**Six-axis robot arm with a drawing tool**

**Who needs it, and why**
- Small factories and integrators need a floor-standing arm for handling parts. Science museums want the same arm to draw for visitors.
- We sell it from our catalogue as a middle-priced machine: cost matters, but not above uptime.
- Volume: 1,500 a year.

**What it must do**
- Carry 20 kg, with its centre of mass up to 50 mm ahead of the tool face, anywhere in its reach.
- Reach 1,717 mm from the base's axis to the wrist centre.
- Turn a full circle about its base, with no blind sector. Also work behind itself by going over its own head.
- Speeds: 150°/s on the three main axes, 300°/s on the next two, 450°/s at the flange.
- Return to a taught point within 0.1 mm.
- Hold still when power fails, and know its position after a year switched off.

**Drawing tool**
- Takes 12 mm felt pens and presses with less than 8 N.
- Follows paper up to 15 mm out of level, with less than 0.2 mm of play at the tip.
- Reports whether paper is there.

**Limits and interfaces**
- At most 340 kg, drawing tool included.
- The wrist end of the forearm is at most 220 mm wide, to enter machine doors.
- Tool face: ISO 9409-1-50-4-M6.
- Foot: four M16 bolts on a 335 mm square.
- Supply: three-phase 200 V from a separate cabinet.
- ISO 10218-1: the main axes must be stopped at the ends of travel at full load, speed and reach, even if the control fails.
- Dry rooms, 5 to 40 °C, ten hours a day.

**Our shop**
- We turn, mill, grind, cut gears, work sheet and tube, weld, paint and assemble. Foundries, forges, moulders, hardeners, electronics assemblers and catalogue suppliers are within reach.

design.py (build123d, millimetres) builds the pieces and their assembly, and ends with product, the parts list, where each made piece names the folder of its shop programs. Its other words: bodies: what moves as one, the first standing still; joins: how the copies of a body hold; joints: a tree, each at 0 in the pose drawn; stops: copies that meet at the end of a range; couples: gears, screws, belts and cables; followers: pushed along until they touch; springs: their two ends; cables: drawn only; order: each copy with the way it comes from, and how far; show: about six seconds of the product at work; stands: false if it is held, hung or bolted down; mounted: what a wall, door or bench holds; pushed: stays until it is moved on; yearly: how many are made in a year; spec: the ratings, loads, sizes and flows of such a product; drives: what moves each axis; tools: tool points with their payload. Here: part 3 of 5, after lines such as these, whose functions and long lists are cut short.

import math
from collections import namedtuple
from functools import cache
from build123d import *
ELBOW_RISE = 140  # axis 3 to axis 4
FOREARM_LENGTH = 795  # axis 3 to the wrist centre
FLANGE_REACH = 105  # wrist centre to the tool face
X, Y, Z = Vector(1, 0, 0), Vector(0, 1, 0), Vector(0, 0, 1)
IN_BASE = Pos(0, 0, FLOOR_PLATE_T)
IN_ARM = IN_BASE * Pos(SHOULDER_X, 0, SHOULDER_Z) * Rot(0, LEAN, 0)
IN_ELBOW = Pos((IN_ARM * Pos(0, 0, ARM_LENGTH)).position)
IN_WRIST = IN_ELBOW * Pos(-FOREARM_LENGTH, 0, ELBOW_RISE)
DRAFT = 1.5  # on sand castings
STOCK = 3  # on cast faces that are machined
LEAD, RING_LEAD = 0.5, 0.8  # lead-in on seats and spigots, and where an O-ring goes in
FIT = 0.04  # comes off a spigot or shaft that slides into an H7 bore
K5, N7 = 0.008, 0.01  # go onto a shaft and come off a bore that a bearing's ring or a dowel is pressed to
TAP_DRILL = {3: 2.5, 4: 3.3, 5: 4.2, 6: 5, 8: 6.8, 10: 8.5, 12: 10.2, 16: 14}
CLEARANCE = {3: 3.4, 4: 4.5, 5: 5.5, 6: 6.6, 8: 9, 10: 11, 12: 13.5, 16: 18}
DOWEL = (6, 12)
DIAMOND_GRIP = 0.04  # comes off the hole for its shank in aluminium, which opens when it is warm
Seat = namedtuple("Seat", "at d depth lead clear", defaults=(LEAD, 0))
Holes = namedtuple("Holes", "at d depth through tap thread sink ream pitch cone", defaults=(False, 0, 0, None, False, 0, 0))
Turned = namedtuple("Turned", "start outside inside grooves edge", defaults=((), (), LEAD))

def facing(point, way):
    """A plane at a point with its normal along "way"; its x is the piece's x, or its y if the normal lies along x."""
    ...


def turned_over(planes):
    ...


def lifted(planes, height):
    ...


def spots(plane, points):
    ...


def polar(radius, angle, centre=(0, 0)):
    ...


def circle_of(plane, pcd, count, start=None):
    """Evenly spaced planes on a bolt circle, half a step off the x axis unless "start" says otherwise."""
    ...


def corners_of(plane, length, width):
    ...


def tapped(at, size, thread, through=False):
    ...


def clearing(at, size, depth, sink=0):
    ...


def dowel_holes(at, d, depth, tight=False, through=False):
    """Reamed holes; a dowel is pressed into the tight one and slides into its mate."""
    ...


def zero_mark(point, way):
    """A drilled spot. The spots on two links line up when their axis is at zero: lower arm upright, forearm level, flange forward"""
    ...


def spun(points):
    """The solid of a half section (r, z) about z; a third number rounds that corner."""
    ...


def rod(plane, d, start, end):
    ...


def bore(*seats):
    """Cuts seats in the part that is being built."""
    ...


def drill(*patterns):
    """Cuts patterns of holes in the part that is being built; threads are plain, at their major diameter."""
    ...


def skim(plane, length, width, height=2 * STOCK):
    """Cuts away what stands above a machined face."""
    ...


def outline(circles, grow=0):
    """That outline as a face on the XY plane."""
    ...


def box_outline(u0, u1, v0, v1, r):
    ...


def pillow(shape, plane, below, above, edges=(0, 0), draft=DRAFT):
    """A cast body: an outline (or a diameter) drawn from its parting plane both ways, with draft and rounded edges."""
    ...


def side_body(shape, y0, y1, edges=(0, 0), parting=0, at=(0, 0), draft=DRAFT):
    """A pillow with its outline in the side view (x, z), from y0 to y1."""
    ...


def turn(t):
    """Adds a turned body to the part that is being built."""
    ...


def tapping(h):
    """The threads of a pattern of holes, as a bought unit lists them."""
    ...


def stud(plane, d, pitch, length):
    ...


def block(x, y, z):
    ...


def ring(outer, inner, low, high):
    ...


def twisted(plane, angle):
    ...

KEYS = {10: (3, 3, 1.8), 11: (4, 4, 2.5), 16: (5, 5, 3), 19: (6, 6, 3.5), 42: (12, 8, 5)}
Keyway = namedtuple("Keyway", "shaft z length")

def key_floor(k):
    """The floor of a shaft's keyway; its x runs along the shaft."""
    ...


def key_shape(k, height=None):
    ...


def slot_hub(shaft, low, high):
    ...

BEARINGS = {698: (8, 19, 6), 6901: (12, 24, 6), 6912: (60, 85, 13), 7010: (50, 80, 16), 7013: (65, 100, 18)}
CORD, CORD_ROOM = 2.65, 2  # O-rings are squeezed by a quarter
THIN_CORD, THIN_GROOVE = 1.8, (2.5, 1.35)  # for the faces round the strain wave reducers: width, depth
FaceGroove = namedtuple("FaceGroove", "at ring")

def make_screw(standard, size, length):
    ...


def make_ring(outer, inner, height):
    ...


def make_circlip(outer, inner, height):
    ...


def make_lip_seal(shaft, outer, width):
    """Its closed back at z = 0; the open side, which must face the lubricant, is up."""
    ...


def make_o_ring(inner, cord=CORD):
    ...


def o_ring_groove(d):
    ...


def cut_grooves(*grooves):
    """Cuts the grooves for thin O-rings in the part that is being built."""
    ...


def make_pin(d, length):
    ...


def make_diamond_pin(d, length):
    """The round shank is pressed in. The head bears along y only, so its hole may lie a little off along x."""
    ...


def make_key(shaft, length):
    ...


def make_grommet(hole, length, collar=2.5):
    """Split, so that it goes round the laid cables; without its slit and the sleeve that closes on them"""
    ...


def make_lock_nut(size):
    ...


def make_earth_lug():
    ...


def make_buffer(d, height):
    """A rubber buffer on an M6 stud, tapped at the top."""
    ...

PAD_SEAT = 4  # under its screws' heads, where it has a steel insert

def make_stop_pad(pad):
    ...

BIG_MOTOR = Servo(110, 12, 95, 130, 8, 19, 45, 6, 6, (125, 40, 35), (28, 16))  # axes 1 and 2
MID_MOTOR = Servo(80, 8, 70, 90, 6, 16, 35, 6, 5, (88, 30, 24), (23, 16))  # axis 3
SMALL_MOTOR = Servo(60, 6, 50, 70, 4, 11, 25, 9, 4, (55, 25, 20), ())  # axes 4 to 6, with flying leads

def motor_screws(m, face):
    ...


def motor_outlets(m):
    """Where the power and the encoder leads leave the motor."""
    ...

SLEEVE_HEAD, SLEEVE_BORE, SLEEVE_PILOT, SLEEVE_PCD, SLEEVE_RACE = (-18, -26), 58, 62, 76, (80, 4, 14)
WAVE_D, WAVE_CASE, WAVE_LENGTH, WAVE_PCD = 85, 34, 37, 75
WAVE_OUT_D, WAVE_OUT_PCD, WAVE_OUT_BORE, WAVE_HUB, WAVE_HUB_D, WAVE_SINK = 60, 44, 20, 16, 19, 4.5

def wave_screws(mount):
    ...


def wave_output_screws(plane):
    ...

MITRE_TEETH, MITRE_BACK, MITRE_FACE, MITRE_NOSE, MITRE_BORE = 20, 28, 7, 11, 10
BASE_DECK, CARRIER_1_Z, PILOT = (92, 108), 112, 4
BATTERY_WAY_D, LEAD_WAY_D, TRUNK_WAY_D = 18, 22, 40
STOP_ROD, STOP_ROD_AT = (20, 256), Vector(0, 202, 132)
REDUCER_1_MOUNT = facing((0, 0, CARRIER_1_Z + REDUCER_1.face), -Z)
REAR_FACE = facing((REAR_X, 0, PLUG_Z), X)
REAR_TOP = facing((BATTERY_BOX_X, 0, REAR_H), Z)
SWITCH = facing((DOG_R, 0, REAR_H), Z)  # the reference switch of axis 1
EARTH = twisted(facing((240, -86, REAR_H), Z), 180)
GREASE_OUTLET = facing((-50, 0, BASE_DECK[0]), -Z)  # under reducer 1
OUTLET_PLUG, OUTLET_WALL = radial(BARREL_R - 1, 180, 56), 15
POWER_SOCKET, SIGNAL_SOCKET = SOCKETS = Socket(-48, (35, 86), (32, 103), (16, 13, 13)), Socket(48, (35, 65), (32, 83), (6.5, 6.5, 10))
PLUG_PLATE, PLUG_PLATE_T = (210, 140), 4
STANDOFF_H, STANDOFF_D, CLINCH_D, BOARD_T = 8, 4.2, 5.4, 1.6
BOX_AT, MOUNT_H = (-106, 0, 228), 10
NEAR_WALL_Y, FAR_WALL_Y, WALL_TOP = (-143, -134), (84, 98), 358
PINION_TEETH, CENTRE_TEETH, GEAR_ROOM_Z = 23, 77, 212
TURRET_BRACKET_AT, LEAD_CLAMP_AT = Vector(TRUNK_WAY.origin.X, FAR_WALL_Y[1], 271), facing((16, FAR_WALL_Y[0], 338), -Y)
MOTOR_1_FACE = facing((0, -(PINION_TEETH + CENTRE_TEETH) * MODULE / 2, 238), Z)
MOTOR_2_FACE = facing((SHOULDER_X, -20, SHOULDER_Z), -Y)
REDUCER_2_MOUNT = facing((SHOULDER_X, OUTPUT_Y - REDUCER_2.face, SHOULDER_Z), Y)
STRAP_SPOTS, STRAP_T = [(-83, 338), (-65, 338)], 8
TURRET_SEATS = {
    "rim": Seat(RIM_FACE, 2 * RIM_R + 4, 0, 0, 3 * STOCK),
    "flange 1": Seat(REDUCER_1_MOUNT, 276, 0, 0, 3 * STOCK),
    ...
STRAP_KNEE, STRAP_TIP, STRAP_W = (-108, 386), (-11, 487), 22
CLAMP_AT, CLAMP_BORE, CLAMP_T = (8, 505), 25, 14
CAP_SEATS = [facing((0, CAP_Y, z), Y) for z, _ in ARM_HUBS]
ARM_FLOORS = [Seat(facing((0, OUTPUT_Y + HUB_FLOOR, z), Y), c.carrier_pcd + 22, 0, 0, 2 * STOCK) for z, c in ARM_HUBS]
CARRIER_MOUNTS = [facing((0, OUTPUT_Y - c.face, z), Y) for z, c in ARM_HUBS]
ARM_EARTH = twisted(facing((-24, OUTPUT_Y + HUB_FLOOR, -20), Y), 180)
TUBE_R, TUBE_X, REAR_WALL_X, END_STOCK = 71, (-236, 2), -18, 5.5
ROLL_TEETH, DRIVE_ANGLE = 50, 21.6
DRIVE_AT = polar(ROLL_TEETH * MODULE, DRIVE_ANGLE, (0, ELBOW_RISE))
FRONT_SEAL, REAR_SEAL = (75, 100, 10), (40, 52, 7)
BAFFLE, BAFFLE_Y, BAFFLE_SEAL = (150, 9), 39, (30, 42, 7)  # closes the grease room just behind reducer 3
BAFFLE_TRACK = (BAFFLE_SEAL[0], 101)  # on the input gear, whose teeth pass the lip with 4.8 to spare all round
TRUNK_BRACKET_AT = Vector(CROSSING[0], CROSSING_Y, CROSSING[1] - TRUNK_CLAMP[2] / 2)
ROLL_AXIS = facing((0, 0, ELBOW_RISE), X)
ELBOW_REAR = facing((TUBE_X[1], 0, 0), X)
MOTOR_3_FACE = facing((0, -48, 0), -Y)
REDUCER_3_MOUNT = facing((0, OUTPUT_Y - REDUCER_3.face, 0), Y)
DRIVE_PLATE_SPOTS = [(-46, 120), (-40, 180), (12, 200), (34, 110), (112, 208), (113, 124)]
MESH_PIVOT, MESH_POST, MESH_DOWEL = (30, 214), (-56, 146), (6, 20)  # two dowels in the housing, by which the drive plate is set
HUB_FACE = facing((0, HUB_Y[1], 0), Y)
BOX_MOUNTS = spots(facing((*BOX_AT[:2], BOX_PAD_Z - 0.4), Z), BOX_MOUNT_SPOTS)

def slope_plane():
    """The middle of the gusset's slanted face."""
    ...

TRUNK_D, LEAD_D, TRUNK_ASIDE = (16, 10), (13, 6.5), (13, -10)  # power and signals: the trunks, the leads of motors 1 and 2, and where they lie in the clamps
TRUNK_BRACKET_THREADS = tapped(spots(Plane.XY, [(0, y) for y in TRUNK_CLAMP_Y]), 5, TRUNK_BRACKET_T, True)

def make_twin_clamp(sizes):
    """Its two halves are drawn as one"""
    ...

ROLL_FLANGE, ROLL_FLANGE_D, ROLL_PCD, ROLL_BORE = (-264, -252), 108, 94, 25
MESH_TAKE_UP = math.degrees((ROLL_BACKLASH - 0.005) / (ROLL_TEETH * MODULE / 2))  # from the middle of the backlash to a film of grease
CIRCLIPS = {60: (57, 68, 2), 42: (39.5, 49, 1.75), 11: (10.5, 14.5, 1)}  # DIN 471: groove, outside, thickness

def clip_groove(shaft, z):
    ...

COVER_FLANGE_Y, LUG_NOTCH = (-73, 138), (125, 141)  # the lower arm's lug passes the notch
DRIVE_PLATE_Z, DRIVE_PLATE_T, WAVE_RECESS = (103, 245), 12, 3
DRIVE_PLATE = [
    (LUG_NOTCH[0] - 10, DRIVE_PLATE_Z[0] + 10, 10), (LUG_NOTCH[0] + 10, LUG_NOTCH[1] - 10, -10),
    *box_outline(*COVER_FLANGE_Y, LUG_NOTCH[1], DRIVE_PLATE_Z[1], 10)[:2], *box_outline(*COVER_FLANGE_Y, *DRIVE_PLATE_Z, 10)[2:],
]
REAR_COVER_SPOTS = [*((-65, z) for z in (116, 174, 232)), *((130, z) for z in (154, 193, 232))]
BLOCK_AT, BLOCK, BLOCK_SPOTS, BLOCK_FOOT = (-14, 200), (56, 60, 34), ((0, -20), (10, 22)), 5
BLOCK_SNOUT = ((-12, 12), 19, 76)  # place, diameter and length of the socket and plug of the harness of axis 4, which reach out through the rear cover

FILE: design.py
# The trunks are plugged in with the cover off. A split entry frame on the drive plate then clamps them, and a notch in the cover slides over it
ENTRY_AT, ENTRY, ENTRY_SPOTS, ENTRY_FOOT, ENTRY_R, ENTRY_PLAY = (85, 240), (50, 20, 34), ((-19, -2), (19, -2)), 25, 6, 0.3
ENTRY_ASIDE = (-5.5, 8.5)
ROLL_GREASE_PORT = facing((COVER_FLANGE_Y[1], DRIVE_AT[1], 6.8), X)  # into reducer 4
JACK_SCREW = facing((COVER_FLANGE_Y[0], MESH_POST[1], DRIVE_PLATE_T / 2), -X)
JACK_REACH = MESH_POST[0] - MESH_DOWEL[0] / 2 - COVER_FLANGE_Y[0]
PLATE_REAR = Plane.XY.offset(DRIVE_PLATE_T)
WAVE_4_ON_PLATE = twisted(facing((*DRIVE_AT, WAVE_RECESS), -Z), 22.5)
MOTOR_4_ON_PLATE = facing((*DRIVE_AT, DRIVE_PLATE_T), Z)
DRIVE_PLATE_SEATS = {
    "reducer": Seat(facing((*DRIVE_AT, 0), -Z), WAVE_D, WAVE_RECESS),
    "motor": Seat(MOTOR_4_ON_PLATE, SMALL_MOTOR.pilot, DRIVE_PLATE_T - WAVE_RECESS + 0.5),
    "shaft": Seat(facing((0, ELBOW_RISE, DRIVE_PLATE_T), Z), REAR_SEAL[0] + 3, DRIVE_PLATE_T + 0.5, 0),
}
MOTOR_4_GROOVE = FaceGroove(MOTOR_4_ON_PLATE, 54.5)
DRIVE_PLATE_HOLES = {
    "housing": clearing(spots(Plane.XY.offset(5.5), DRIVE_PLATE_SPOTS), 6, 5.5, 7),
    "cover": tapped(spots(PLATE_REAR, REAR_COVER_SPOTS), 5, DRIVE_PLATE_T, True),
    "pivot": dowel_holes(spots(PLATE_REAR, [MESH_PIVOT]), MESH_DOWEL[0], DRIVE_PLATE_T, through=True),
    "post": Holes(spots(PLATE_REAR, [MESH_POST]), MESH_DOWEL[0] + 4, DRIVE_PLATE_T, True),
    "jack": tapped([JACK_SCREW], 5, JACK_REACH, True),
    "grease": Holes([ROLL_GREASE_PORT], TAP_DRILL[5], 44, False, 5, 8),
    "entry": tapped(spots(facing((*ENTRY_AT, DRIVE_PLATE_T), Z), ENTRY_SPOTS), 4, DRIVE_PLATE_T, True),
    "block": tapped(spots(facing((*BLOCK_AT, DRIVE_PLATE_T), Z), BLOCK_SPOTS), 4, 8),
    "motor": tapped(motor_screws(SMALL_MOTOR, MOTOR_4_ON_PLATE), 4, DRIVE_PLATE_T - WAVE_RECESS, True),
    "reducer": tapped(turned_over(lifted(wave_screws(WAVE_4_ON_PLATE), WAVE_SINK - WAVE_CASE - DRIVE_PLATE_T + WAVE_RECESS)), 4, DRIVE_PLATE_T - WAVE_RECESS, True),
}


def make_drive_plate():
    with BuildPart() as plate:
        extrude(outline(DRIVE_PLATE), DRIVE_PLATE_T, dir=Z)
        bore(*DRIVE_PLATE_SEATS.values())
        cut_grooves(MOTOR_4_GROOVE)
        drill(*DRIVE_PLATE_HOLES.values())
    return plate.part


@cache
def make_connector_block(size, screws, wing=None, snout=None):
    """A frame with two sunk screws; every lead has its own coded plug in it, at most 16 across."""
    with BuildPart() as connector:
        with BuildSketch():
            RectangleRounded(*size[:2], 3)
            if wing:
                add(outline(box_outline(*wing, 3)))
        extrude(amount=size[2])
        if snout:
            at, d, length = snout
            with Locations(at):
                turn(Turned(size[2] - 1, [(d, length - 6), (d - 3, length)]))
        drill(clearing(spots(Plane.XY.offset(BLOCK_FOOT), screws), 4, BLOCK_FOOT, size[2]))
    return connector.part


def entry_outline(play=0):
    """The entry frame as the trunks see it, standing on the drive plate."""
    return box_outline(-ENTRY[0] / 2 - play, ENTRY[0] / 2 + play, -ENTRY_R - 1, ENTRY[2] + play, ENTRY_R)


@cache
def make_entry_frame():
    """Its halves, their rubber inserts and the lip that seals against the cover are drawn as one"""
    with BuildPart() as frame:
        extrude(Plane.XZ * outline(entry_outline()), ENTRY[1] / 2, both=True)
        split(bisect_by=Plane.XY)
        add([rod(facing((x, 0, ENTRY[2] / 2), Y), d, -ENTRY[1], ENTRY[1]) for d, x in zip(TRUNK_D, ENTRY_ASIDE)], mode=Mode.SUBTRACT)
        drill(clearing(spots(Plane.XY.offset(ENTRY_FOOT), ENTRY_SPOTS), 4, ENTRY_FOOT, ENTRY[2]))
    return frame.part


# The cover comes off along x. The harness of axis 4 and the leads of motor 3 and of the box are unplugged at their outer ends, and it slides along them.
COVER_X, COVER_Y, COVER_PARTING, COVER_WALL, COVER_FLANGE = TUBE_X[1] + DRIVE_PLATE_T, (-52, 0, 120), 30, 5, 9
COVER_LOWER = [(-6, 116, 12), (58, 74, -30), (124, 114, 24), (146, 140, 24)]
COVER_FAR = [*COVER_LOWER, (98, 184, 42), (58, 213, 32), (-6, 233, 12)]
COVER_NEAR = [*((u, v, r - 1) for u, v, r in COVER_LOWER), (116, 154, 26), (72, 192, -12), (48, 231, 12), (-6, 232, 12)]
COVER_RIBS = [((34, 122), (42, 204)), ((60, 122), (68, 164)), ((114, 112), (142, 148))]
COVER_SCREWS = [facing((COVER_X + COVER_FLANGE - abs(y - COVER_PARTING) * math.tan(math.radians(1)), y, z), X) for y, z in REAR_COVER_SPOTS]
COVER_BOSS = 10  # the wall at the grommet that the twisting harness pulls on
COVER_NOTCH = Plane((COVER_X, ENTRY_AT[0], 235), x_dir=-Y, z_dir=Z)  # its floor
COVER_WAYS = {
    "motor 3": facing((90, COVER_Y[0], 132), -Y),
    "out": facing((59, *tuple(Vector(BLOCK_AT) + BLOCK_SNOUT[0])[:2]), X),
    "in": facing((169.7, 0, ELBOW_RISE), X),
    "box": facing((COVER_FAR[4][0], COVER_PARTING, COVER_FAR[4][1]), X.rotate(Axis.Y, -55)).offset(COVER_FAR[4][2] - 0.2),
}
COVER_HOLES = [clearing(COVER_SCREWS, 5, COVER_FLANGE)._replace(cone=11.2), Holes(list(COVER_WAYS.values()), LEAD_WAY_D, COVER_BOSS + 1, True)]


def cover_body(inset):
    far, near = ([(u, v, r - inset) for u, v, r in shape] for shape in (COVER_FAR, COVER_NEAR))
    with BuildPart() as body:
        add(side_body(far, COVER_Y[1] + inset, COVER_Y[2] - inset, (10 - inset, 10 - inset), COVER_PARTING))
        add(side_body(near, COVER_Y[0] + inset, COVER_PARTING, (9.5 - inset, 0), COVER_PARTING))
    return body.part


@cache
def cover_room():
    with BuildPart() as room:
        add(cover_body(COVER_WALL))
        add(rod(COVER_WAYS["in"], LEAD_WAY_D + 8, -COVER_BOSS, 0), mode=Mode.SUBTRACT)
    return room.part

@cache
def rear_cover_blank():
    with BuildPart() as cover:
        add(cover_body(0))
        skim(facing((COVER_X + 2, 0, 170), -X), 400, 400, 40)
        for low, far in ((101, LUG_NOTCH[0]), (LUG_NOTCH[1], COVER_FLANGE_Y[1])):
            add(side_body(box_outline(COVER_X - 4, COVER_X + COVER_FLANGE, low, 248, 3), COVER_FLANGE_Y[0], far, (0, 0), COVER_PARTING, draft=1))
        for a, b in COVER_RIBS:
            add(side_body([(*a, 5), (*b, 5)], COVER_Y[0] - 5, COVER_Y[0] + 2, (2.5, 0), COVER_Y[0] + 2, draft=8))
    return cover.part


def make_rear_cover():
    with BuildPart() as cover:
        add(rear_cover_blank())
        add(cover_room(), mode=Mode.SUBTRACT)
        skim(facing((COVER_X, 0, 170), -X), 400, 400)
        extrude(COVER_NOTCH * outline(entry_outline(ENTRY_PLAY)), ENTRY[1], dir=Z, mode=Mode.SUBTRACT)
        drill(*COVER_HOLES)
    return cover.part


# ---------------------------------------------------------------- forearm: the origin at the wrist centre, x toward the elbow

FORK_R, FORK_SPAN, FORK_Y, FORK_GAP, FORK_WALL = 59.5, 357, 63, 100, 9
FORK = [(0, 0, FORK_R), (FORK_SPAN, 0, FORK_R)]
CROTCH_X, FORK_REAR, FORK_INSIDE_R = 184, (360, 375), 46
FORK_SLOT = [(-90, -84, 12), (168, -84, 12), (CROTCH_X, 0, -62), (168, 84, 12), (-90, 84, 12)]
FORK_ROOM = [(CROTCH_X, 0, FORK_INSIDE_R), (FORK_REAR[0] - 10, 10 - FORK_INSIDE_R, 10), (FORK_REAR[0] - 10, FORK_INSIDE_R - 10, 10)]
MOTOR_X, WINDOW = {-1: 190, 1: 290}, (74, 66)  # motor 5 on the near side, motor 6 on the far side
WINDOWS = [(side, MOTOR_X[side] - WINDOW[0] / 2, MOTOR_X[side] + WINDOW[0] / 2) for side in (-1, 1)] + [(-1, 253, FORK_REAR[0] - 6)]
SIDE_SCREW_SPOTS = [(FORK_SPAN * k / 4, z) for k in range(5) for z in (-51, 51)]
MOTOR_PLATE, MOTOR_PLATE_T, PLATE_SLOTS, SLOT_TRAVEL = (106, 86), 5, (86, 72), 5
INPUT_CAP_SPOTS = [polar(47.5, angle) for angle in (0, 45, 135, 180, 225, 315)]
WRIST_BLOCK_X, WRIST_BLOCK, WRIST_BLOCK_SPOTS = 338, (40, 88, 20), ((0, -38.5), (0, 38.5))
FOREARM_D, FOREARM_BORE, FOREARM_PCD, FOREARM_PILOT, FOREARM_WALL = 114, 82, 68, 50, 12
CLIP_X, CLIP_Y = 282, -57


def fork_side(side, x=0, out=0):
    return facing((x, side * (FORK_Y + out), 0), side * Y)


FORK_END = facing((FORK_REAR[1], 0, 0), X)
CLIP_SEAT = facing((CLIP_X, CLIP_Y, FORK_R + CLIP_Y * math.tan(math.radians(DRAFT))), Z.rotate(Axis.X, DRAFT))
FORK_SEATS = {
    "near cheek": Seat(fork_side(-1), WAVE_D, FORK_Y - FORK_GAP / 2 + 1),
    "far cheek": Seat(fork_side(1), BEARINGS[6912][1] - N7, FORK_Y - FORK_GAP / 2 + 1),
    "tube": Seat(FORK_END, FOREARM_D + 2, 0, 0, 44),
    "pilot": Seat(FORK_END, FOREARM_PILOT, FORK_REAR[1] - FORK_REAR[0] + 1),
}
FORK_HOLES = {
    **{f"cover {side}": tapped(spots(fork_side(side), SIDE_SCREW_SPOTS), 4, 11) for side in (-1, 1)},
    **{f"plate {side}": tapped(corners_of(fork_side(side, x), *PLATE_SLOTS), 5, 11) for side, x in MOTOR_X.items()},
    "cap": tapped(spots(fork_side(-1), INPUT_CAP_SPOTS), 5, FORK_Y - FORK_GAP / 2, True),
    "block": tapped(spots(fork_side(-1, WRIST_BLOCK_X), WRIST_BLOCK_SPOTS), 4, FORK_WALL, True),
    "tube": tapped(circle_of(FORK_END, FOREARM_PCD, 8), 6, FORK_REAR[1] - FORK_REAR[0], True),
    "dowel": dowel_holes(circle_of(FORK_END, FOREARM_PCD, 1, 0), DOWEL[0], DOWEL[1] / 2 + 2),
    "clip": tapped([CLIP_SEAT], 4, 8),
    "zero": zero_mark((0, 56, FORK_R - 1.4), Z),
}


@cache
def fork_blank():
    with BuildPart() as fork:
        add(side_body(FORK, -FORK_Y - STOCK, FORK_Y + STOCK))
        add(side_body(WAVE_D - 2 * STOCK - 1, -FORK_Y - 5, -FORK_GAP / 2 + 2, parting=-FORK_Y - 5), mode=Mode.SUBTRACT)
        add(side_body(WAVE_D - 2 * STOCK - 1, FORK_GAP / 2 - 2, FORK_Y + 5, parting=FORK_Y + 5), mode=Mode.SUBTRACT)
    return fork.part


@cache
def fork_slot():
    """The cored gap between the cheeks."""
    return side_body(FORK_SLOT, -FORK_GAP / 2, FORK_GAP / 2, (8, 8))


@cache
def fork_room():
    """The cored motor room with its windows, and the mouth for the tube."""
    inner = FORK_Y - FORK_WALL
    with BuildPart() as room:
        add(side_body(FORK_ROOM, -inner, inner, (5, 5), draft=0.01))
        for side, x0, x1 in WINDOWS:
            extrude(fork_side(side, 0, 6) * outline(box_outline(x0, x1, -WINDOW[1] / 2, WINDOW[1] / 2, 5)), 24, dir=-side * Y)
        add(rod(FORK_END, FOREARM_PILOT - 2 * STOCK, -20, 10))
        add(rod(FORK_END, FOREARM_D - 4, STOCK, 50))
    return room.part


def make_fork():
    with BuildPart() as fork:
        add(fork_blank())
        add([fork_slot(), fork_room()], mode=Mode.SUBTRACT)
        for side in (-1, 1):
            skim(fork_side(side, FORK_SPAN / 2), 2 * FORK_SPAN, 4 * FORK_R)
        bore(*FORK_SEATS.values())
        drill(*FORK_HOLES.values())
    return fork.part


TUBE_LENGTH = FOREARM_LENGTH + ROLL_FLANGE[1] - FORK_REAR[1]
TUBE_RECESS = TUBE_LENGTH - (ROLL_FLANGE[1] - ROLL_FLANGE[0])
FOREARM_TUBE = Turned(-4, [(FOREARM_PILOT - FIT, 0), (FOREARM_D, TUBE_LENGTH)], [(TRUNK_WAY_D, FOREARM_WALL), (FOREARM_BORE, TUBE_RECESS), (ROLL_FLANGE_D, TUBE_LENGTH)])
TUBE_DOWELS = [*circle_of(facing((0, 0, 0), -Z), FOREARM_PCD, 1, 0), *circle_of(Plane.XY.offset(TUBE_RECESS), ROLL_PCD, 1, 0)]
FOREARM_TUBE_HOLES = [
    clearing(circle_of(facing((0, 0, 0), -Z), FOREARM_PCD, 8), 6, FOREARM_WALL),
    tapped(circle_of(Plane.XY.offset(TUBE_RECESS), ROLL_PCD, 8), 6, 13),
    dowel_holes(TUBE_DOWELS, DOWEL[0] - DIAMOND_GRIP, DOWEL[1] / 2 + 1),
    zero_mark((0, FOREARM_D / 2, TUBE_RECESS - 4), Y),
]


def make_forearm_tube():
    with BuildPart() as tube:
        turn(FOREARM_TUBE)
        drill(*FOREARM_TUBE_HOLES)
    return tube.part


SIDE_R, SIDE_H, SIDE_WALL, SIDE_EDGE, SIDE_SEAT, SIDE_BOSS, GASKET_T = 58, 34, 4, 12, 9, 6, 1
SIDE_COVER_HOLES = clearing(spots(Plane.XY.offset(SIDE_SEAT), SIDE_SCREW_SPOTS), 4, SIDE_SEAT, SIDE_H - SIDE_SEAT + 1)


def side_outline(r):
    return [(0, 0, r), (FORK_SPAN, 0, r)]


@cache
def side_cover_blank():
    rim = Plane.XY.offset(-2)
    with BuildPart() as room:
        add(pillow(side_outline(SIDE_R - SIDE_WALL), rim, 0, SIDE_H - SIDE_WALL + 2, (0, SIDE_EDGE - SIDE_WALL)))
        for x, z in SIDE_SCREW_SPOTS:
            boss = [(x, z, SIDE_BOSS + 0.9), (x, z * 1.2, SIDE_BOSS + 0.9)]
            add(pillow(boss, Plane.XY.offset(SIDE_H - 2), SIDE_H + 1, 0), mode=Mode.SUBTRACT)
    with BuildPart() as cover:
        add(pillow(side_outline(SIDE_R), rim, 0, SIDE_H + 2, (0, SIDE_EDGE)))
        add(room.part, mode=Mode.SUBTRACT)
    return cover.part


def make_side_cover():
    with BuildPart() as cover:
        add(side_cover_blank())
        skim(facing((FORK_SPAN / 2, 0, 0), -Z), 2 * FORK_SPAN, 4 * SIDE_R)
        drill(SIDE_COVER_HOLES)
    return cover.part


def gasket_flat():
    with BuildSketch() as flat:
        add(outline(side_outline(SIDE_R - 0.5)))
        add(outline(side_outline(SIDE_R - SIDE_WALL - 0.5)), mode=Mode.SUBTRACT)
        with Locations(*SIDE_SCREW_SPOTS):
            Circle(SIDE_BOSS - 0.5)
            Circle(CLEARANCE[4] / 2, mode=Mode.SUBTRACT)
    return flat.sketch


def make_side_gasket():
    with BuildPart() as gasket:
        extrude(gasket_flat(), GASKET_T, dir=Z)
    return gasket.part


# Belt drives: HTD 5M, 9 wide, on pulleys of 24 teeth. Along z from the fork's side face.
PULLEY_TEETH, PULLEY_D, PULLEY_GROOVE = 24, 37.05, (3.2, 2.1)  # round-bottomed grooves
PULLEY_FLANGE_D, PULLEY_FLANGE_T, BELT_W, BELT_T = 44, 1.5, 9, 1.7
PULLEY_TOP = SMALL_MOTOR.reach + 0.5
PULLEY = Turned(SMALL_MOTOR.shoulder, [(15.5, SMALL_MOTOR.shoulder + 1), (19.5, 13), (PULLEY_FLANGE_D, 13 + PULLEY_FLANGE_T), (PULLEY_D, PULLEY_TOP)], [(SMALL_MOTOR.shaft + 0.02, PULLEY_TOP)], edge=0.3)
PULLEY_FLOOR = PULLEY.outside[-2][1]
MOTOR_PLATE_THREADS = tapped(motor_screws(SMALL_MOTOR, Plane.XY.offset(MOTOR_PLATE_T)), SMALL_MOTOR.screw, MOTOR_PLATE_T, True)


def make_pulley():
    width, depth = PULLEY_GROOVE
    with BuildPart() as pulley:
        turn(PULLEY)
        with BuildSketch(Plane.XY.offset(PULLEY_FLOOR)):
            with PolarLocations(PULLEY_D / 2 - depth + 4, PULLEY_TEETH):
                SlotOverall(8, width)
        extrude(amount=PULLEY_TOP, mode=Mode.SUBTRACT)
        slot_hub(SMALL_MOTOR.shaft, 0, PULLEY_TOP)
    return pulley.part


def pulley_flange_flat():
    with BuildSketch() as flat:
        Circle(PULLEY_FLANGE_D / 2)
        Circle(CLEARANCE[4] / 2, mode=Mode.SUBTRACT)
    return flat.sketch


def make_pulley_flange():
    with BuildPart() as flange:
        extrude(pulley_flange_flat(), PULLEY_FLANGE_T)
    return flange.part


def make_belt(centres):
    with BuildPart() as belt:
        with BuildSketch():
            with Locations((centres / 2, 0)):
                SlotCenterToCenter(centres, PULLEY_D + 2 * BELT_T)
                SlotCenterToCenter(centres, PULLEY_D, mode=Mode.SUBTRACT)
        extrude(amount=BELT_W)
    return belt.part


def motor_plate_flat():
    with BuildSketch() as flat:
        RectangleRounded(*MOTOR_PLATE, 5)
        Circle(SMALL_MOTOR.pilot / 2 + 0.2, mode=Mode.SUBTRACT)
        with GridLocations(*PLATE_SLOTS, 2, 2):
            SlotCenterToCenter(SLOT_TRAVEL, CLEARANCE[5], mode=Mode.SUBTRACT)
    return flat.sketch


def make_motor_plate():
    with BuildPart() as plate:
        extrude(motor_plate_flat(), MOTOR_PLATE_T)
        drill(MOTOR_PLATE_THREADS)
    return plate.part


# ---------------------------------------------------------------- wrist: the origin at its centre, the flange below

WRIST_R, WRIST_Y, NOSE_R = 48, 48, 47
FLANGE_T, PLATE_6_T, WRIST_WALL_Y = 14, 6, (18, 28)
WAVE_5_FACE = facing((0, -WRIST_WALL_Y[1] - WAVE_LENGTH, 0), Y)
WAVE_6_FACE = facing((0, 0, FLANGE_T + WAVE_LENGTH - FLANGE_REACH), -Z)
WAVE_5_Y, WAVE_6_Z = -WAVE_5_FACE.origin.Y, -WAVE_6_FACE.origin.Z
NOSE_END = WAVE_6_FACE.offset(WAVE_CASE)
TRUNNION_D, TRUNNION_Y, TRUNNION_PCD = 83, 40, 72
WAVE_6_SCREWS = [p for p in wave_screws(WAVE_6_FACE) if abs(p.origin.X) > 1]
WAVE_6_SHORT_SCREWS = [p for p in wave_screws(WAVE_6_FACE) if abs(p.origin.X) < 1]  # the two under the cheeks end in the bearing plate
BEARING_SEAT, BEARING_W = BEARINGS[6901][1] - N7, BEARINGS[6901][2]
OUTER_BEARING_Y = FORK_Y + SMALL_MOTOR.shoulder - BEARING_W
# The end screws clamp each gear, pulley or generator on its bearing's inner ring, the first and the last through a shim; the seats end short of the rings' faces.
SHIM_T, SEAT_SHORT = 1, 0.3
PILOT_END_PLAY = 0.3  # behind the bend shaft's pilot bearing, so that the screws of reducer 5 can't clamp the shaft through its balls
PAIR_END_PLAY = 0.3  # under the outer bearings of cross shaft and twist shaft, so that the end screws can't clamp a pair through its balls
INNER_BEARING, TWIST_BEARING = MITRE_BACK + SHIM_T, WAVE_6_Z - SHIM_T - BEARING_W
SPLINE_RING = 63  # between a circular spline's bore and its screws
LIP_T, LIP_D = 2, 21
CROSS_SEAL, BEND_SEAL = (15, 21, 5), (WAVE_HUB_D, 27, 5)  # they keep the grease from the belts; the cross shaft is induction-hardened under its seal
# Grease for the mitre gears and reducer 6 goes in at the wrist body, on through the bearing plate, and out at the flange's middle.
WRIST_PORTS = [facing((x, 0, z), (x, 0, z)) for x, z in (polar(WRIST_R + 1.5, angle) for angle in (30, 90))]
SHAFT_END = FORK_Y + SMALL_MOTOR.reach

WRIST_SEATS = {
    "skirt": Seat(facing((0, -WRIST_Y, 0), -Y), WAVE_D + 3, WRIST_Y - WRIST_WALL_Y[1] - 2, 0, 1),
    "output": Seat(facing((0, -WRIST_WALL_Y[1] - 2, 0), -Y), WAVE_OUT_D, 2, 0.3),
    "pilot bearing": Seat(facing((0, -WRIST_WALL_Y[1], 0), -Y), BEARINGS[698][1] - N7, BEARINGS[698][2] + PILOT_END_PLAY, 0.3),
    "trunnion": Seat(facing((0, WRIST_Y, 0), Y), TRUNNION_D, WRIST_Y - TRUNNION_Y, LEAD, 1),
    "gears": Seat(facing((0, TRUNNION_Y, 0), Y), 56, TRUNNION_Y + WRIST_WALL_Y[0], 0),
    "end": Seat(NOSE_END, 2 * NOSE_R + 4, 0, 0, 2 * STOCK),
    "reducer": Seat(NOSE_END, WAVE_D, WAVE_CASE + PLATE_6_T),
    "input": Seat(WAVE_6_FACE.offset(-PLATE_6_T), 37, 30, 0),
}
WRIST_GROOVES = {"output": FaceGroove(facing((0, -WRIST_WALL_Y[1], 0), -Y), 53), "trunnion": FaceGroove(facing((0, TRUNNION_Y, 0), Y), 60)}
WRIST_HOLES = {
    "shaft": Holes([facing((0, BEARINGS[698][2] - WRIST_WALL_Y[1], 0), -Y)], 15, 4, True),
    "output": clearing(wave_output_screws(facing((0, -WRIST_WALL_Y[0] - 5.5, 0), Y)), 5, 4.5, 6),
    "trunnion": tapped(circle_of(facing((0, TRUNNION_Y, 0), Y), TRUNNION_PCD, 8), 4, 9),
    "reducer": tapped(lifted(WAVE_6_SCREWS, WAVE_SINK - WAVE_CASE - PLATE_6_T), 4, 11),
    "grease": Holes(WRIST_PORTS, TAP_DRILL[6], WRIST_R - 24, False, 6, 9),
    "zero 5": zero_mark((-WRIST_R - 0.4, 42, 0), -X),
    "zero 6": zero_mark((-NOSE_R, 0, NOSE_END.origin.Z + 4), -X),
}


@cache
def wrist_blank():
    end = NOSE_END.origin.Z - STOCK
    with BuildPart() as wrist:
        add(side_body(2 * WRIST_R + 3, -WRIST_Y, WRIST_Y, (1.5, 1.5)))
        add(spun([(0, end), (NOSE_R, end, 2), (NOSE_R, -4), (0, -4)]))
        add(side_body(WAVE_D - 3, -WRIST_Y - 1, -WRIST_WALL_Y[1] - 2 - STOCK, (0, 2), -WRIST_Y - 1), mode=Mode.SUBTRACT)
    return wrist.part


@cache
def wrist_room():
    """The cored rooms of the gears and of reducer 6."""
    with BuildPart() as room:
        add(rod(facing((0, 0, 0), Y), 50, STOCK - WRIST_WALL_Y[0], WRIST_Y + 5))
        add(rod(WAVE_6_FACE, 31, -WAVE_6_Z, 0))
        add(rod(WAVE_6_FACE, WAVE_D - 2 * STOCK, STOCK - PLATE_6_T, WAVE_CASE + 8))
    return room.part


def make_wrist_body():
    with BuildPart() as wrist:
        add(wrist_blank())
        add(wrist_room(), mode=Mode.SUBTRACT)
        bore(*WRIST_SEATS.values())
        cut_grooves(*WRIST_GROOVES.values())
        drill(*WRIST_HOLES.values())
    return wrist.part


# The three small shafts are drawn along z from the wrist centre outward.
WAVE_5_CLIP = WAVE_5_Y - WAVE_HUB - 0.3 - CIRCLIPS[11][2]
BEND_SHAFT = Turned(WRIST_WALL_Y[1] - 6, [(8 + K5, WRIST_WALL_Y[1]), (11, WAVE_5_Y), (15, OUTER_BEARING_Y), (12 + K5, OUTER_BEARING_Y + BEARING_W), (11, SHAFT_END)], (), [clip_groove(11, WAVE_5_CLIP - 0.1)], 0.3)
MITRE_END = [(10, INNER_BEARING + SEAT_SHORT), (12 + K5, INNER_BEARING + BEARING_W)]
CROSS_SHAFT = Turned(MITRE_NOSE + 0.5, [*MITRE_END, (15, OUTER_BEARING_Y), (12 + K5, OUTER_BEARING_Y + BEARING_W - SEAT_SHORT), (11, SHAFT_END)], edge=0.3)
TWIST_SHAFT = Turned(MITRE_NOSE + 0.5, [*MITRE_END, (15, TWIST_BEARING), (12 + K5, TWIST_BEARING + BEARING_W - SEAT_SHORT), (11, WAVE_6_Z + WAVE_HUB)], edge=0.3)
MITRE_KEY, PULLEY_KEY = Keyway(10, 20, 10), Keyway(11, SHAFT_END - 8, 12)
BEND_KEYS = [Keyway(11, WAVE_5_Y - 8, 12), PULLEY_KEY]
CROSS_KEYS = [MITRE_KEY, PULLEY_KEY]
TWIST_KEYS = [MITRE_KEY, Keyway(11, WAVE_6_Z + 8, 12)]
END_THREAD = 10


def end_threads(t, both):
    ends = [Plane.XY.offset(t.outside[-1][1])] + [facing((0, 0, t.start), -Z)] * both
    return tapped(ends, 4, END_THREAD)


def keyed_shaft(t, keys, both):
    with BuildPart() as shaft:
        turn(t)
        add([key_floor(k) * key_shape(k) for k in keys], mode=Mode.SUBTRACT)
        drill(end_threads(t, both))
    return shaft.part


def make_bend_shaft():
    return keyed_shaft(BEND_SHAFT, BEND_KEYS, False)


def make_cross_shaft():
    return keyed_shaft(CROSS_SHAFT, CROSS_KEYS, True)


def make_twist_shaft():
    return keyed_shaft(TWIST_SHAFT, TWIST_KEYS, True)


CAP_5_FLANGE, CAP_5_FLATS, CAP_5_RECESS = (104, 6), 87, WAVE_5_Y - FORK_Y
CAP_5_T = OUTER_BEARING_Y + BEARING_W + LIP_T - FORK_Y
CAP_5_BOSS = (36, CAP_5_RECESS - 0.5 - BEND_SEAL[2])  # it stands into the reducer and holds the seal
INPUT_CAP = Turned(CAP_5_BOSS[1], [(CAP_5_BOSS[0], 0), CAP_5_FLANGE, (84, CAP_5_T)], [(BEND_SEAL[1], CAP_5_RECESS - 0.5), (BEARING_SEAT, CAP_5_T - LIP_T), (LIP_D, CAP_5_T)], edge=0.3)
INPUT_CAP_HOLES = [
    clearing(spots(Plane.XY.offset(CAP_5_FLANGE[1]), INPUT_CAP_SPOTS), 5, CAP_5_FLANGE[1]),
    tapped(circle_of(Plane.XY.offset(CAP_5_T), WAVE_PCD, 8, 0), 4, CAP_5_T - CAP_5_RECESS, True),
    tapped(spots(Plane.XY.offset(CAP_5_T), [polar(26, side * 112.5) for side in (-1, 1)]), 6, CAP_5_T - CAP_5_RECESS, True),  # grease in and out for reducer 5
]
INPUT_CAP_GROOVE = FaceGroove(facing((0, 0, CAP_5_RECESS), -Z), SPLINE_RING)
TRUNNION_CLIP = FORK_GAP / 2 + BEARINGS[6912][2]
TRUNNION_END, CROSS_SEAL_Y = OUTER_BEARING_Y + BEARING_W + LIP_T, OUTER_BEARING_Y - CROSS_SEAL[2] - 1
# In the trunnion and the bearing plate a shoulder lies between the two bearings, which go in from either end.
TRUNNION = Turned(
    INNER_BEARING, [(36, TRUNNION_Y), (TRUNNION_D - FIT, FORK_GAP / 2 - 1), (63, FORK_GAP / 2), (60 + K5, TRUNNION_CLIP + 5), (36, TRUNNION_END)],
    [(BEARING_SEAT, INNER_BEARING + BEARING_W), (19, CROSS_SEAL_Y), (CROSS_SEAL[1], OUTER_BEARING_Y - PAIR_END_PLAY), (BEARING_SEAT, TRUNNION_END)], [clip_groove(60, TRUNNION_CLIP)], 0.3,
)
TRUNNION_HOLES = clearing(circle_of(Plane.XY.offset(TRUNNION_Y + 4.5), TRUNNION_PCD, 8), 4, 4.5, 5)
BEARING_PLATE = Turned(INNER_BEARING, [(36, WAVE_6_Z - PLATE_6_T), (WAVE_D - FIT, WAVE_6_Z)], [(BEARING_SEAT, INNER_BEARING + BEARING_W), (LIP_D, TWIST_BEARING - PAIR_END_PLAY), (BEARING_SEAT, WAVE_6_Z)], edge=0.3)
BEARING_PLATE_WAY = Holes([facing((0, 15, WAVE_6_Z), Z)], 3, WAVE_6_Z - INNER_BEARING, True)
BEARING_PLATE_HOLES = clearing(spots(Plane.XY.offset(WAVE_6_Z), [(p.origin.X, p.origin.Y) for p in WAVE_6_SCREWS]), 4, PLATE_6_T)
BEARING_PLATE_THREADS = tapped(circle_of(Plane.XY.offset(WAVE_6_Z), WAVE_PCD, 2), 4, PLATE_6_T, True)
BEARING_PLATE_GROOVES = [FaceGroove(facing((0, 0, WAVE_6_Z - PLATE_6_T), -Z), SPLINE_RING), FaceGroove(Plane.XY.offset(WAVE_6_Z), SPLINE_RING)]


def make_input_cap():
    with BuildPart() as cap:
        turn(INPUT_CAP)
        add(ring(WAVE_D, CAP_5_BOSS[0], 0, CAP_5_RECESS), mode=Mode.SUBTRACT)
        Box(2 * CAP_5_FLANGE[0], CAP_5_FLATS, 4 * CAP_5_T, mode=Mode.INTERSECT)
        cut_grooves(INPUT_CAP_GROOVE)
        drill(*INPUT_CAP_HOLES)
    return cap.part


def make_trunnion():
    with BuildPart() as trunnion:
        turn(TRUNNION)
        drill(TRUNNION_HOLES)
    return trunnion.part


def make_bearing_plate():
    with BuildPart() as plate:
        turn(BEARING_PLATE)
        cut_grooves(*BEARING_PLATE_GROOVES)
        drill(BEARING_PLATE_HOLES, BEARING_PLATE_THREADS, BEARING_PLATE_WAY)
    return plate.part


# The tool face is ISO 9409-1-50-4-M6: spigot 63, recess 31.5 H7, four M6 and a 6 H7 dowel hole on a circle of 50.
TOOL_SPIGOT, TOOL_RECESS, TOOL_PCD = 63, (31.5, 6), 50
TOOL_FACE = facing((0, 0, -FLANGE_REACH), -Z)
TOOL_FLANGE = Turned(-4, [(WAVE_OUT_BORE - FIT, 0), (TOOL_SPIGOT, FLANGE_T)], [(0, FLANGE_T - TOOL_RECESS[1]), (TOOL_RECESS[0], FLANGE_T)])
TOOL_FLANGE_HOLES = [
    clearing(wave_output_screws(Plane.XY.offset(8)), 5, 8, FLANGE_T - 7),
    tapped(circle_of(Plane.XY.offset(FLANGE_T), TOOL_PCD, 4), 6, FLANGE_T, True),
    Holes(circle_of(Plane.XY.offset(FLANGE_T), TOOL_PCD, 1, 0), DOWEL[0], FLANGE_T, True, ream=True),
    tapped([Plane.XY.offset(FLANGE_T - TOOL_RECESS[1])], 6, FLANGE_T - TOOL_RECESS[1] - TOOL_FLANGE.start, True),
]
TOOL_FLANGE_MARK = zero_mark((-TOOL_SPIGOT / 2, 0, 4), -X)
TOOL_FLANGE_GROOVE = FaceGroove(facing((0, 0, 0), -Z), 28)


def make_tool_flange():
    with BuildPart() as flange:
        turn(TOOL_FLANGE)
        cut_grooves(TOOL_FLANGE_GROOVE)
        drill(*TOOL_FLANGE_HOLES, TOOL_FLANGE_MARK)
    return flange.part


# ---------------------------------------------------------------- pen holder: along z, away from the tool face

ADAPTER_H, BRACKET_T, HOLDER, FOOT_PLATE_T = 38, 4, (76, 50, 106), 4
HOLDER_SPOTS, FOOT_PLATE_SPOTS = [(u, v) for u in (-30, 30) for v in (-17, 17)], [(-30, 0), (30, 0)]
ADAPTER = Turned(1 - TOOL_RECESS[1], [(TOOL_RECESS[0] - FIT, 0), (88, ADAPTER_H)], [(20, ADAPTER_H)])
ADAPTER_HOLES = [
    clearing(circle_of(Plane.XY.offset(11), TOOL_PCD, 4), 6, 11, ADAPTER_H - 10),
    tapped(spots(Plane.XY.offset(ADAPTER_H), HOLDER_SPOTS), 5, 13),
    Holes(circle_of(facing((0, 0, 0), -Z), TOOL_PCD, 1, 0), DOWEL[0] - DIAMOND_GRIP, 8, ream=True),
]
BRACKET_X, BRACKET_W, BRACKET_H, BRACKET_R = (-120, 44), 60, 77, 4
SENSOR, SENSOR_X, SENSOR_SPOTS = (52, 26, 54), -82, [(-19, 0), (19, 0)]
BRACKET_HOLES = [(HOLDER_SPOTS, CLEARANCE[5]), ([(SENSOR_X + u, v) for u, v in SENSOR_SPOTS], CLEARANCE[4]), ([(SENSOR_X, 0)], 18)]
TOOL_CLIP = tapped([twisted(facing((SENSOR_X, 19, 0), -Z), -90)], 4, BRACKET_T, True)
# The sleeve's two stems slide in lined bushes that span 84, with 0.04 of play
STEM_BUSH, NOSE_BUSH = (25, 28, 15), (28, 32, 15)  # bore, outside, length
SLEEVE_D, SLEEVE_Z, PEN_TRAVEL, PEN_D, PEN_SEAT, SPRING_SEAT = NOSE_BUSH[0], (22, 176), 20, 12, 96, 66
PEN_STOP = SLEEVE_Z[0] + STEM_BUSH[2] + 1
COLLAR = (PEN_STOP + PEN_TRAVEL, HOLDER[2] - NOSE_BUSH[2])
HOLDER_SEATS = [
    Seat(Plane.XY.offset(HOLDER[2]), NOSE_BUSH[1], HOLDER[2] - PEN_STOP), Seat(Plane.XY.offset(PEN_STOP), STEM_BUSH[1], PEN_STOP - SLEEVE_Z[0]),
    Seat(facing((0, 0, 0), -Z), STEM_BUSH[0] + 1, SLEEVE_Z[0] + 1, 0),
]
HOLDER_VENTS = Holes([facing((0, -HOLDER[1] / 2, z), -Y) for z in (5, PEN_STOP + 5)], 3, 13, True)
HOLDER_HOLES = [clearing(spots(Plane.XY.offset(16), HOLDER_SPOTS), 5, 16, HOLDER[2] - 15), tapped(spots(Plane.XY.offset(HOLDER[2]), FOOT_PLATE_SPOTS), 4, 10)]
PEN_SLEEVE = Turned(SLEEVE_Z[0], [(STEM_BUSH[0] - FIT, COLLAR[0]), (NOSE_BUSH[1] - 0.5, COLLAR[1]), (SLEEVE_D - FIT, SLEEVE_Z[1])], [(19, SPRING_SEAT), (0, PEN_SEAT), (PEN_D, SLEEVE_Z[1])])
PEN_SCREW = tapped([facing((SLEEVE_D / 2, 0, SLEEVE_Z[1] - 14), X)], 4, (SLEEVE_D - PEN_D) / 2, True)
SPRING = {"wire": 1.1, "outer": 18, "active_coils": 20, "free_length": 78, "fitted_length": SPRING_SEAT}


def make_tool_adapter():
    with BuildPart() as adapter:
        turn(ADAPTER)
        drill(*ADAPTER_HOLES)
    return adapter.part


def make_sensor_bracket():
    """Its foot lies from z = 0 up, its guard stands down."""
    x0, x1 = BRACKET_X
    with BuildPart() as bracket:
        with BuildSketch(Plane.XZ) as section:
            Polygon((x1, 0), (x1, BRACKET_T), (x0, BRACKET_T), (x0, BRACKET_T - BRACKET_H), (x0 + BRACKET_T, BRACKET_T - BRACKET_H), (x0 + BRACKET_T, 0), align=None)
            fillet(section.vertices().sort_by_distance((x0, BRACKET_T, 0))[0], BRACKET_R + BRACKET_T)
            fillet(section.vertices().sort_by_distance((x0 + BRACKET_T, 0, 0))[0], BRACKET_R)
        extrude(amount=BRACKET_W / 2, both=True)
        drill(*(Holes(spots(Plane.XY.offset(BRACKET_T), points), d, BRACKET_T, True) for points, d in BRACKET_HOLES), TOOL_CLIP)
    return bracket.part


def make_pen_holder():
    with BuildPart() as holder:
        Box(*HOLDER, align=(Align.CENTER, Align.CENTER, Align.MIN))
        bore(*HOLDER_SEATS)
        drill(*HOLDER_HOLES, HOLDER_VENTS)
    return holder.part


def foot_plate_flat():
    with BuildSketch() as flat:
        add(outline(box_outline(-HOLDER[0] / 2, 90, -HOLDER[1] / 2, HOLDER[1] / 2, 4)))
        Circle(SLEEVE_D / 2 + 0.4, mode=Mode.SUBTRACT)
        with Locations(*FOOT_PLATE_SPOTS):
            Circle(CLEARANCE[4] / 2, mode=Mode.SUBTRACT)
    return flat.sketch


def make_foot_plate():
    with BuildPart() as plate:
        extrude(foot_plate_flat(), FOOT_PLATE_T, dir=Z)
    return plate.part


def make_pen_sleeve():
    with BuildPart() as sleeve:
        turn(PEN_SLEEVE)
        drill(PEN_SCREW)
    return sleeve.part


def make_pen_spring():
    with BuildPart() as spring:
        add(ring(SPRING["outer"], SPRING["outer"] - 2 * SPRING["wire"], 0, SPRING["fitted_length"]))
    return spring.part


PEN_LENGTH = 96


@cache
def make_pen():
    with BuildPart() as pen:
        add(spun([(0, 0), (PEN_D / 2 - 0.05, 0), (PEN_D / 2 - 0.05, PEN_LENGTH - 13), (3, PEN_LENGTH - 5), (0.8, PEN_LENGTH), (0, PEN_LENGTH)]))
    return pen.part


SENSOR_THREADS = tapped(spots(facing((0, 0, 0), -Z), SENSOR_SPOTS), 4, 9)


@cache
def make_sensor():
    with BuildPart() as sensor:
        with BuildSketch():
            RectangleRounded(*SENSOR[:2], 3)
        extrude(amount=SENSOR[2])
        chamfer(sensor.edges().group_by(Axis.Z)[-1], 2)
        drill(SENSOR_THREADS)
    return sensor.part


CLIP_EYE, CLIP_T = 6.5, 1.5


@cache
def make_cable_clip():
    with BuildPart() as clip:
        add(block((-5, 14), (-5, 5), (0, CLIP_T)))
        add(rod(facing((0, 0, CLIP_EYE), X), 11, 6, 14))
        add(rod(facing((0, 0, CLIP_EYE), X), 7, 6, 14), mode=Mode.SUBTRACT)
        drill(clearing([Plane.XY.offset(CLIP_T)], 4, CLIP_T))
    return clip.part


# ---------------------------------------------------------------- where the units sit


def on(frame, plane):
    return frame * plane.location


def each(frame, planes, lift=0):
    return [on(frame, p.offset(lift)) for p in planes]


def up(frame, z):
    return frame * Pos(0, 0, z)


FLIP = Rot(180, 0, 0)
CENTRE = (0, 0, 0)
ON_PLUG_PLATE = on(IN_BASE, REAR_FACE)
ON_POWER_SOCKET, ON_SIGNAL_SOCKET = (ON_PLUG_PLATE * Pos(socket.y, 0, PLUG_PLATE_T) for socket in SOCKETS)
IN_BATTERY_BOX = on(IN_BASE, REAR_TOP)
IN_ELBOW_BOX = IN_ELBOW * Pos(*BOX_AT[:2], BOX_MOUNTS[0].origin.Z + MOUNT_H)
ON_GUARD_TUBE = up(IN_BASE, BASE_DECK[0])
ON_SWITCH, ON_EARTH, ON_STOP_DOG = each(IN_BASE, [SWITCH, EARTH, TURRET_SEATS["stop dog"].at])
ON_SLIDER = IN_BASE * Pos(STOP_ROD_AT)
ON_HOSE_ENDS = each(IN_BASE, [GREASE_OUTLET, *turned_over([OUTLET_PLUG.offset(-OUTLET_WALL)])])
ON_ARM_EARTH, ON_LOAD_RINGS = on(IN_ARM, ARM_EARTH), each(IN_ARM, [floor.at for floor in ARM_FLOORS])
ON_ELBOW_STOP, ON_BAFFLE = each(IN_ELBOW, [HUB_FACE, facing((0, BAFFLE_Y, 0), Y)])
ON_TRUNK_BRACKET, ON_TURRET_BRACKET = IN_ELBOW * Pos(TRUNK_BRACKET_AT), IN_BASE * Pos(TURRET_BRACKET_AT)
ON_TURRET_CLAMP, ON_LEAD_CLAMP = on(ON_TURRET_BRACKET, TRUNK_BRACKET_THREADS.at[1]), on(IN_BASE, twisted(LEAD_CLAMP_AT, 180))
ON_STRAP = on(IN_BASE, facing((0, NEAR_WALL_Y[1] + STRAP_T, 0), -Y))
ON_CLAMP = ON_STRAP * Pos(*STRAP_TIP, STRAP_T + CLAMP_T)
ON_DOG = on(IN_BASE, TURRET_SEATS["dog"].at)
ON_CAPS = each(IN_ARM, CAP_SEATS)
ON_DRIVE_PLATE = on(IN_ELBOW, ELBOW_REAR)
ON_ELBOW_BLOCK = ON_DRIVE_PLATE * Pos(*BLOCK_AT, DRIVE_PLATE_T)
ON_WRIST_BLOCK = on(IN_WRIST, fork_side(-1, WRIST_BLOCK_X))
ON_ROLL, ON_PAD = each(IN_ELBOW, [ROLL_AXIS, slope_plane()])
ON_TUBE = on(IN_WRIST, FORK_END)
ON_SIDES = each(IN_WRIST, [fork_side(-1), fork_side(1)])
ON_BEND, ON_TRUNNION, ON_TWIST = each(IN_WRIST, [facing(CENTRE, way) for way in (-Y, Y, -Z)])
ON_CROSS = ON_TRUNNION * Rot(0, 0, 180 / MITRE_TEETH)
ON_TOOL = on(IN_WRIST, TOOL_FACE)
ON_FLANGE, ON_BRACKET, ON_HOLDER = (up(ON_TOOL, z) for z in (-FLANGE_T, ADAPTER_H, ADAPTER_H + BRACKET_T))
ON_SPRING_SEAT = up(ON_HOLDER, SPRING_SEAT)
ON_CLIPS = [on(ON_BRACKET, TOOL_CLIP.at[0]), on(IN_WRIST, CLIP_SEAT)]

MOTORS = {1: BIG_MOTOR, 2: BIG_MOTOR, 3: MID_MOTOR, 4: SMALL_MOTOR, 5: SMALL_MOTOR, 6: SMALL_MOTOR}

ON_MOTOR = {
    1: on(IN_BASE, MOTOR_1_FACE) * Rot(0, 0, 90) * FLIP,
    2: on(IN_BASE, MOTOR_2_FACE) * FLIP,
    3: on(IN_ELBOW, MOTOR_3_FACE) * FLIP,
    4: on(ON_DRIVE_PLATE, MOTOR_4_ON_PLATE) * Rot(0, 180, 0),
    5: on(IN_WRIST, fork_side(-1, MOTOR_X[-1])),
    6: on(IN_WRIST, fork_side(1, MOTOR_X[1])),
}
ON_CASE = {
    1: on(IN_BASE, REDUCER_1_MOUNT),
    2: on(IN_BASE, REDUCER_2_MOUNT),
    3: on(IN_ELBOW, REDUCER_3_MOUNT),
    4: on(ON_DRIVE_PLATE, WAVE_4_ON_PLATE),
    5: on(IN_WRIST, WAVE_5_FACE),
    6: on(IN_WRIST, WAVE_6_FACE),
}
ON_CARRIERS = each(IN_ARM, CARRIER_MOUNTS)
ON_INPUT_SLEEVE = ON_CASE[1] * Rot(0, 0, -90 / CENTRE_TEETH)
ON_CENTRE_GEAR = up(ON_INPUT_SLEEVE, SLEEVE_HEAD[1]) * FLIP
ON_OUTPUT_4 = ON_DRIVE_PLATE * Pos(*DRIVE_AT, WAVE_RECESS) * FLIP * Rot(0, 0, 180 / ROLL_TEETH + MESH_TAKE_UP)
ON_SCISSOR = ON_ROLL * Rot(0, 0, 2 * MESH_TAKE_UP)
ON_DRIVE_GEAR = up(ON_OUTPUT_4, WAVE_LENGTH)
ON_PULLEYS = {"rotor 5": ON_MOTOR[5], "input 5": up(ON_BEND, FORK_Y), "rotor 6": ON_MOTOR[6], "cross shaft": up(ON_CROSS, FORK_Y)}
PLUG_PLACES = {axis: each(ON_MOTOR[axis], motor_outlets(MOTORS[axis]), 1) for axis in (1, 2, 3)}
INPUT_GEARS = {2: (BIG_MOTOR, 86, 24), 3: (MID_MOTOR, 123, 20, BAFFLE_TRACK)}  # motor, length, gear diameter, seal track


def on_board(frame, case):
    return frame * Pos(*case.board_at, STANDOFF_H)


def on_lid(frame, case):
    return up(frame, case.top) * FLIP


# ---------------------------------------------------------------- screws, rings, keys and seals: each goes in against its place's z

# Every screw has thread locker. The plugs, and the screws whose holes reach grease, have thread sealant;
# drive plate, roll cap and arm caps are bedded on liquid gasket. None of these is drawn
# Every other joint of a grease room has an O-ring.
Fitting = namedtuple("Fitting", "entry shape body places travel")
STEEL, RUBBER = {"material": "steel C45", "finish": "blackened steel"}, {"material": "rubber NBR", "finish": "black rubber"}
ORANGE, SILVER, WHITE, BLACK = "#f07818 paint", "#c9c9c7 paint", "#eeece6 paint", "#161616 paint"


def screws(size, length, body, places, standard="ISO4762", finish="blackened steel"):
    return Fitting({"bought": f"{standard} M{size}x{length}", "finish": finish}, lambda: make_screw(standard, size, length), body, places, length + 5)


def buttons(size, length, body, places, finish="blackened steel"):
    return screws(size, length, body, places, "ISO7380", finish)


def washers(name, size, body, places, **words):
    return Fitting({"bought": name, **words}, lambda: make_ring(*size), body, places, 10)


def end_washer(body, place):
    return washers("washer 4.3 x 14 x 1", (14, 4.3, 1), body, [place], **STEEL)


def circlip(shaft, body, place, travel):
    groove, outside, t = CIRCLIPS[shaft]
    return Fitting({"bought": f"circlip DIN 471 {shaft}x{t}", "material": "spring steel", "finish": "blackened steel", "flexible": True}, lambda: make_circlip(outside, groove, t), body, [place], travel)


def shaft_keys(keyways, body, frame):
    k = keyways[0]
    name = f"parallel key DIN 6885 A {KEYS[k.shaft][0]}x{KEYS[k.shaft][1]}x{k.length}"
    return Fitting({"bought": name, "material": "steel C45"}, lambda: make_key(k.shaft, k.length), body, each(frame, map(key_floor, keyways)), 10)


def o_ring(d, body, place):
    return Fitting({"bought": f"ORING {o_ring_groove(d)}x{CORD}", **RUBBER}, lambda: make_o_ring(o_ring_groove(d)), body, [place], 15)


def face_rings(inner, body, frame, *seats):
    return Fitting({"bought": f"ORING {inner}x{CORD}", **RUBBER}, lambda: make_o_ring(inner), body, each(frame, [s.at for s in seats], -CORD_ROOM / 2), 15)


def thin_ring(groove, body, frame):
    place = on(frame, groove.at.offset(-THIN_GROOVE[1] / 2))
    return Fitting({"bought": f"ORING {groove.ring}x{THIN_CORD}", **RUBBER}, lambda: make_o_ring(groove.ring, THIN_CORD), body, [place], 25)


def shim(shaft, body, place):
    return washers(f"shim ring DIN 988 {shaft}x{shaft + 6}x{SHIM_T}", (shaft + 6, shaft + 0.1, SHIM_T), body, [place], **STEEL)._replace(travel=25)


def pen_bush(size, z, travel):
    d, outer, length = size
    entry = {"bought": "wrapped bush ISO 3547 {}x{}x{}, PTFE-lined".format(*size), "material": "steel DC01", "finish": "zinc steel"}
    return Fitting(entry, lambda: make_ring(outer + 0.06, d, length), "flange", [up(ON_HOLDER, z)], travel)


def twin_clamps(sizes, body, places):
    return Fitting({"bought": "twin cable clamp {} and {}".format(*sizes), "material": "PA6", "finish": "black plastic"}, lambda: make_twin_clamp(sizes), body, places, 10)


def lock_nuts(name, size, pitch, body, places, **words):
    threads = tapping(Holes([Plane.XY.offset(4)], 0, 0, tap=size, thread=4, pitch=pitch))
    return Fitting({"bought": f"{name} M{size}x{pitch}", "threads": threads, **words}, lambda: make_lock_nut(size), body, places, 10)


def lip_seal(size, body, place):
    return Fitting({"bought": "radial shaft seal DIN 3760 A {}x{}x{}".format(*size), **RUBBER}, lambda: make_lip_seal(*size), body, [place], 12)


def grommets(hole, length, body, places):
    return Fitting({"bought": f"split rubber grommet for a {hole} hole, {length} long", **RUBBER}, lambda: make_grommet(hole, length), body, places, length + 5)


def buffers(size, body, places):
    threads = [stud(facing(CENTRE, -Z), 6, 1, 10), *tapping(tapped([Plane.XY.offset(size[1])], 6, size[1] - 2))]
    return Fitting({"bought": "rubber buffer {} x {}, M6".format(*size), **RUBBER, "threads": threads}, lambda: make_buffer(*size), body, places, 15)


def dowels(size, body, frame, planes):
    """Each stands half in its tight hole."""
    return Fitting({"bought": "ISO2338 {}x{}".format(*size)}, lambda: make_pin(*size), body, each(frame, planes, -size[1] / 2), size[1])


def diamond_pins(size, body, frame, planes):
    """Each stands half in its tight hole, relieved along its plane's x."""
    words = {"bought": "diamond locating pin {} x {}, press-fit shank, hardened".format(*size), "material": "bearing steel 100Cr6", "finish": "blackened steel"}
    return Fitting(words, lambda: make_diamond_pin(*size), body, each(frame, planes, -size[1] / 2), size[1])


def stop_pads(pad, shore, body, places):
    name = f"urethane buffer {pad.length} x {pad.width} x {pad.height}, {shore} Shore A"
    return Fitting({"bought": name, "material": "TPU", "finish": "black rubber"}, lambda: make_stop_pad(pad), body, places, 10)


def stop_pad_screws(pad, body, frame, holes):
    return buttons(5, 10, body, each(frame, holes.at, PAD_SEAT))._replace(travel=pad.height + 10)


def earth_lug(body, place):
    return Fitting({"bought": "ring cable lug M6, 6 mm2", "material": "brass C360", "finish": "nickel"}, make_earth_lug, body, [place], 10)


def grease_plugs(size, body, places):
    return screws(size, size, body, places, "ISO4026")
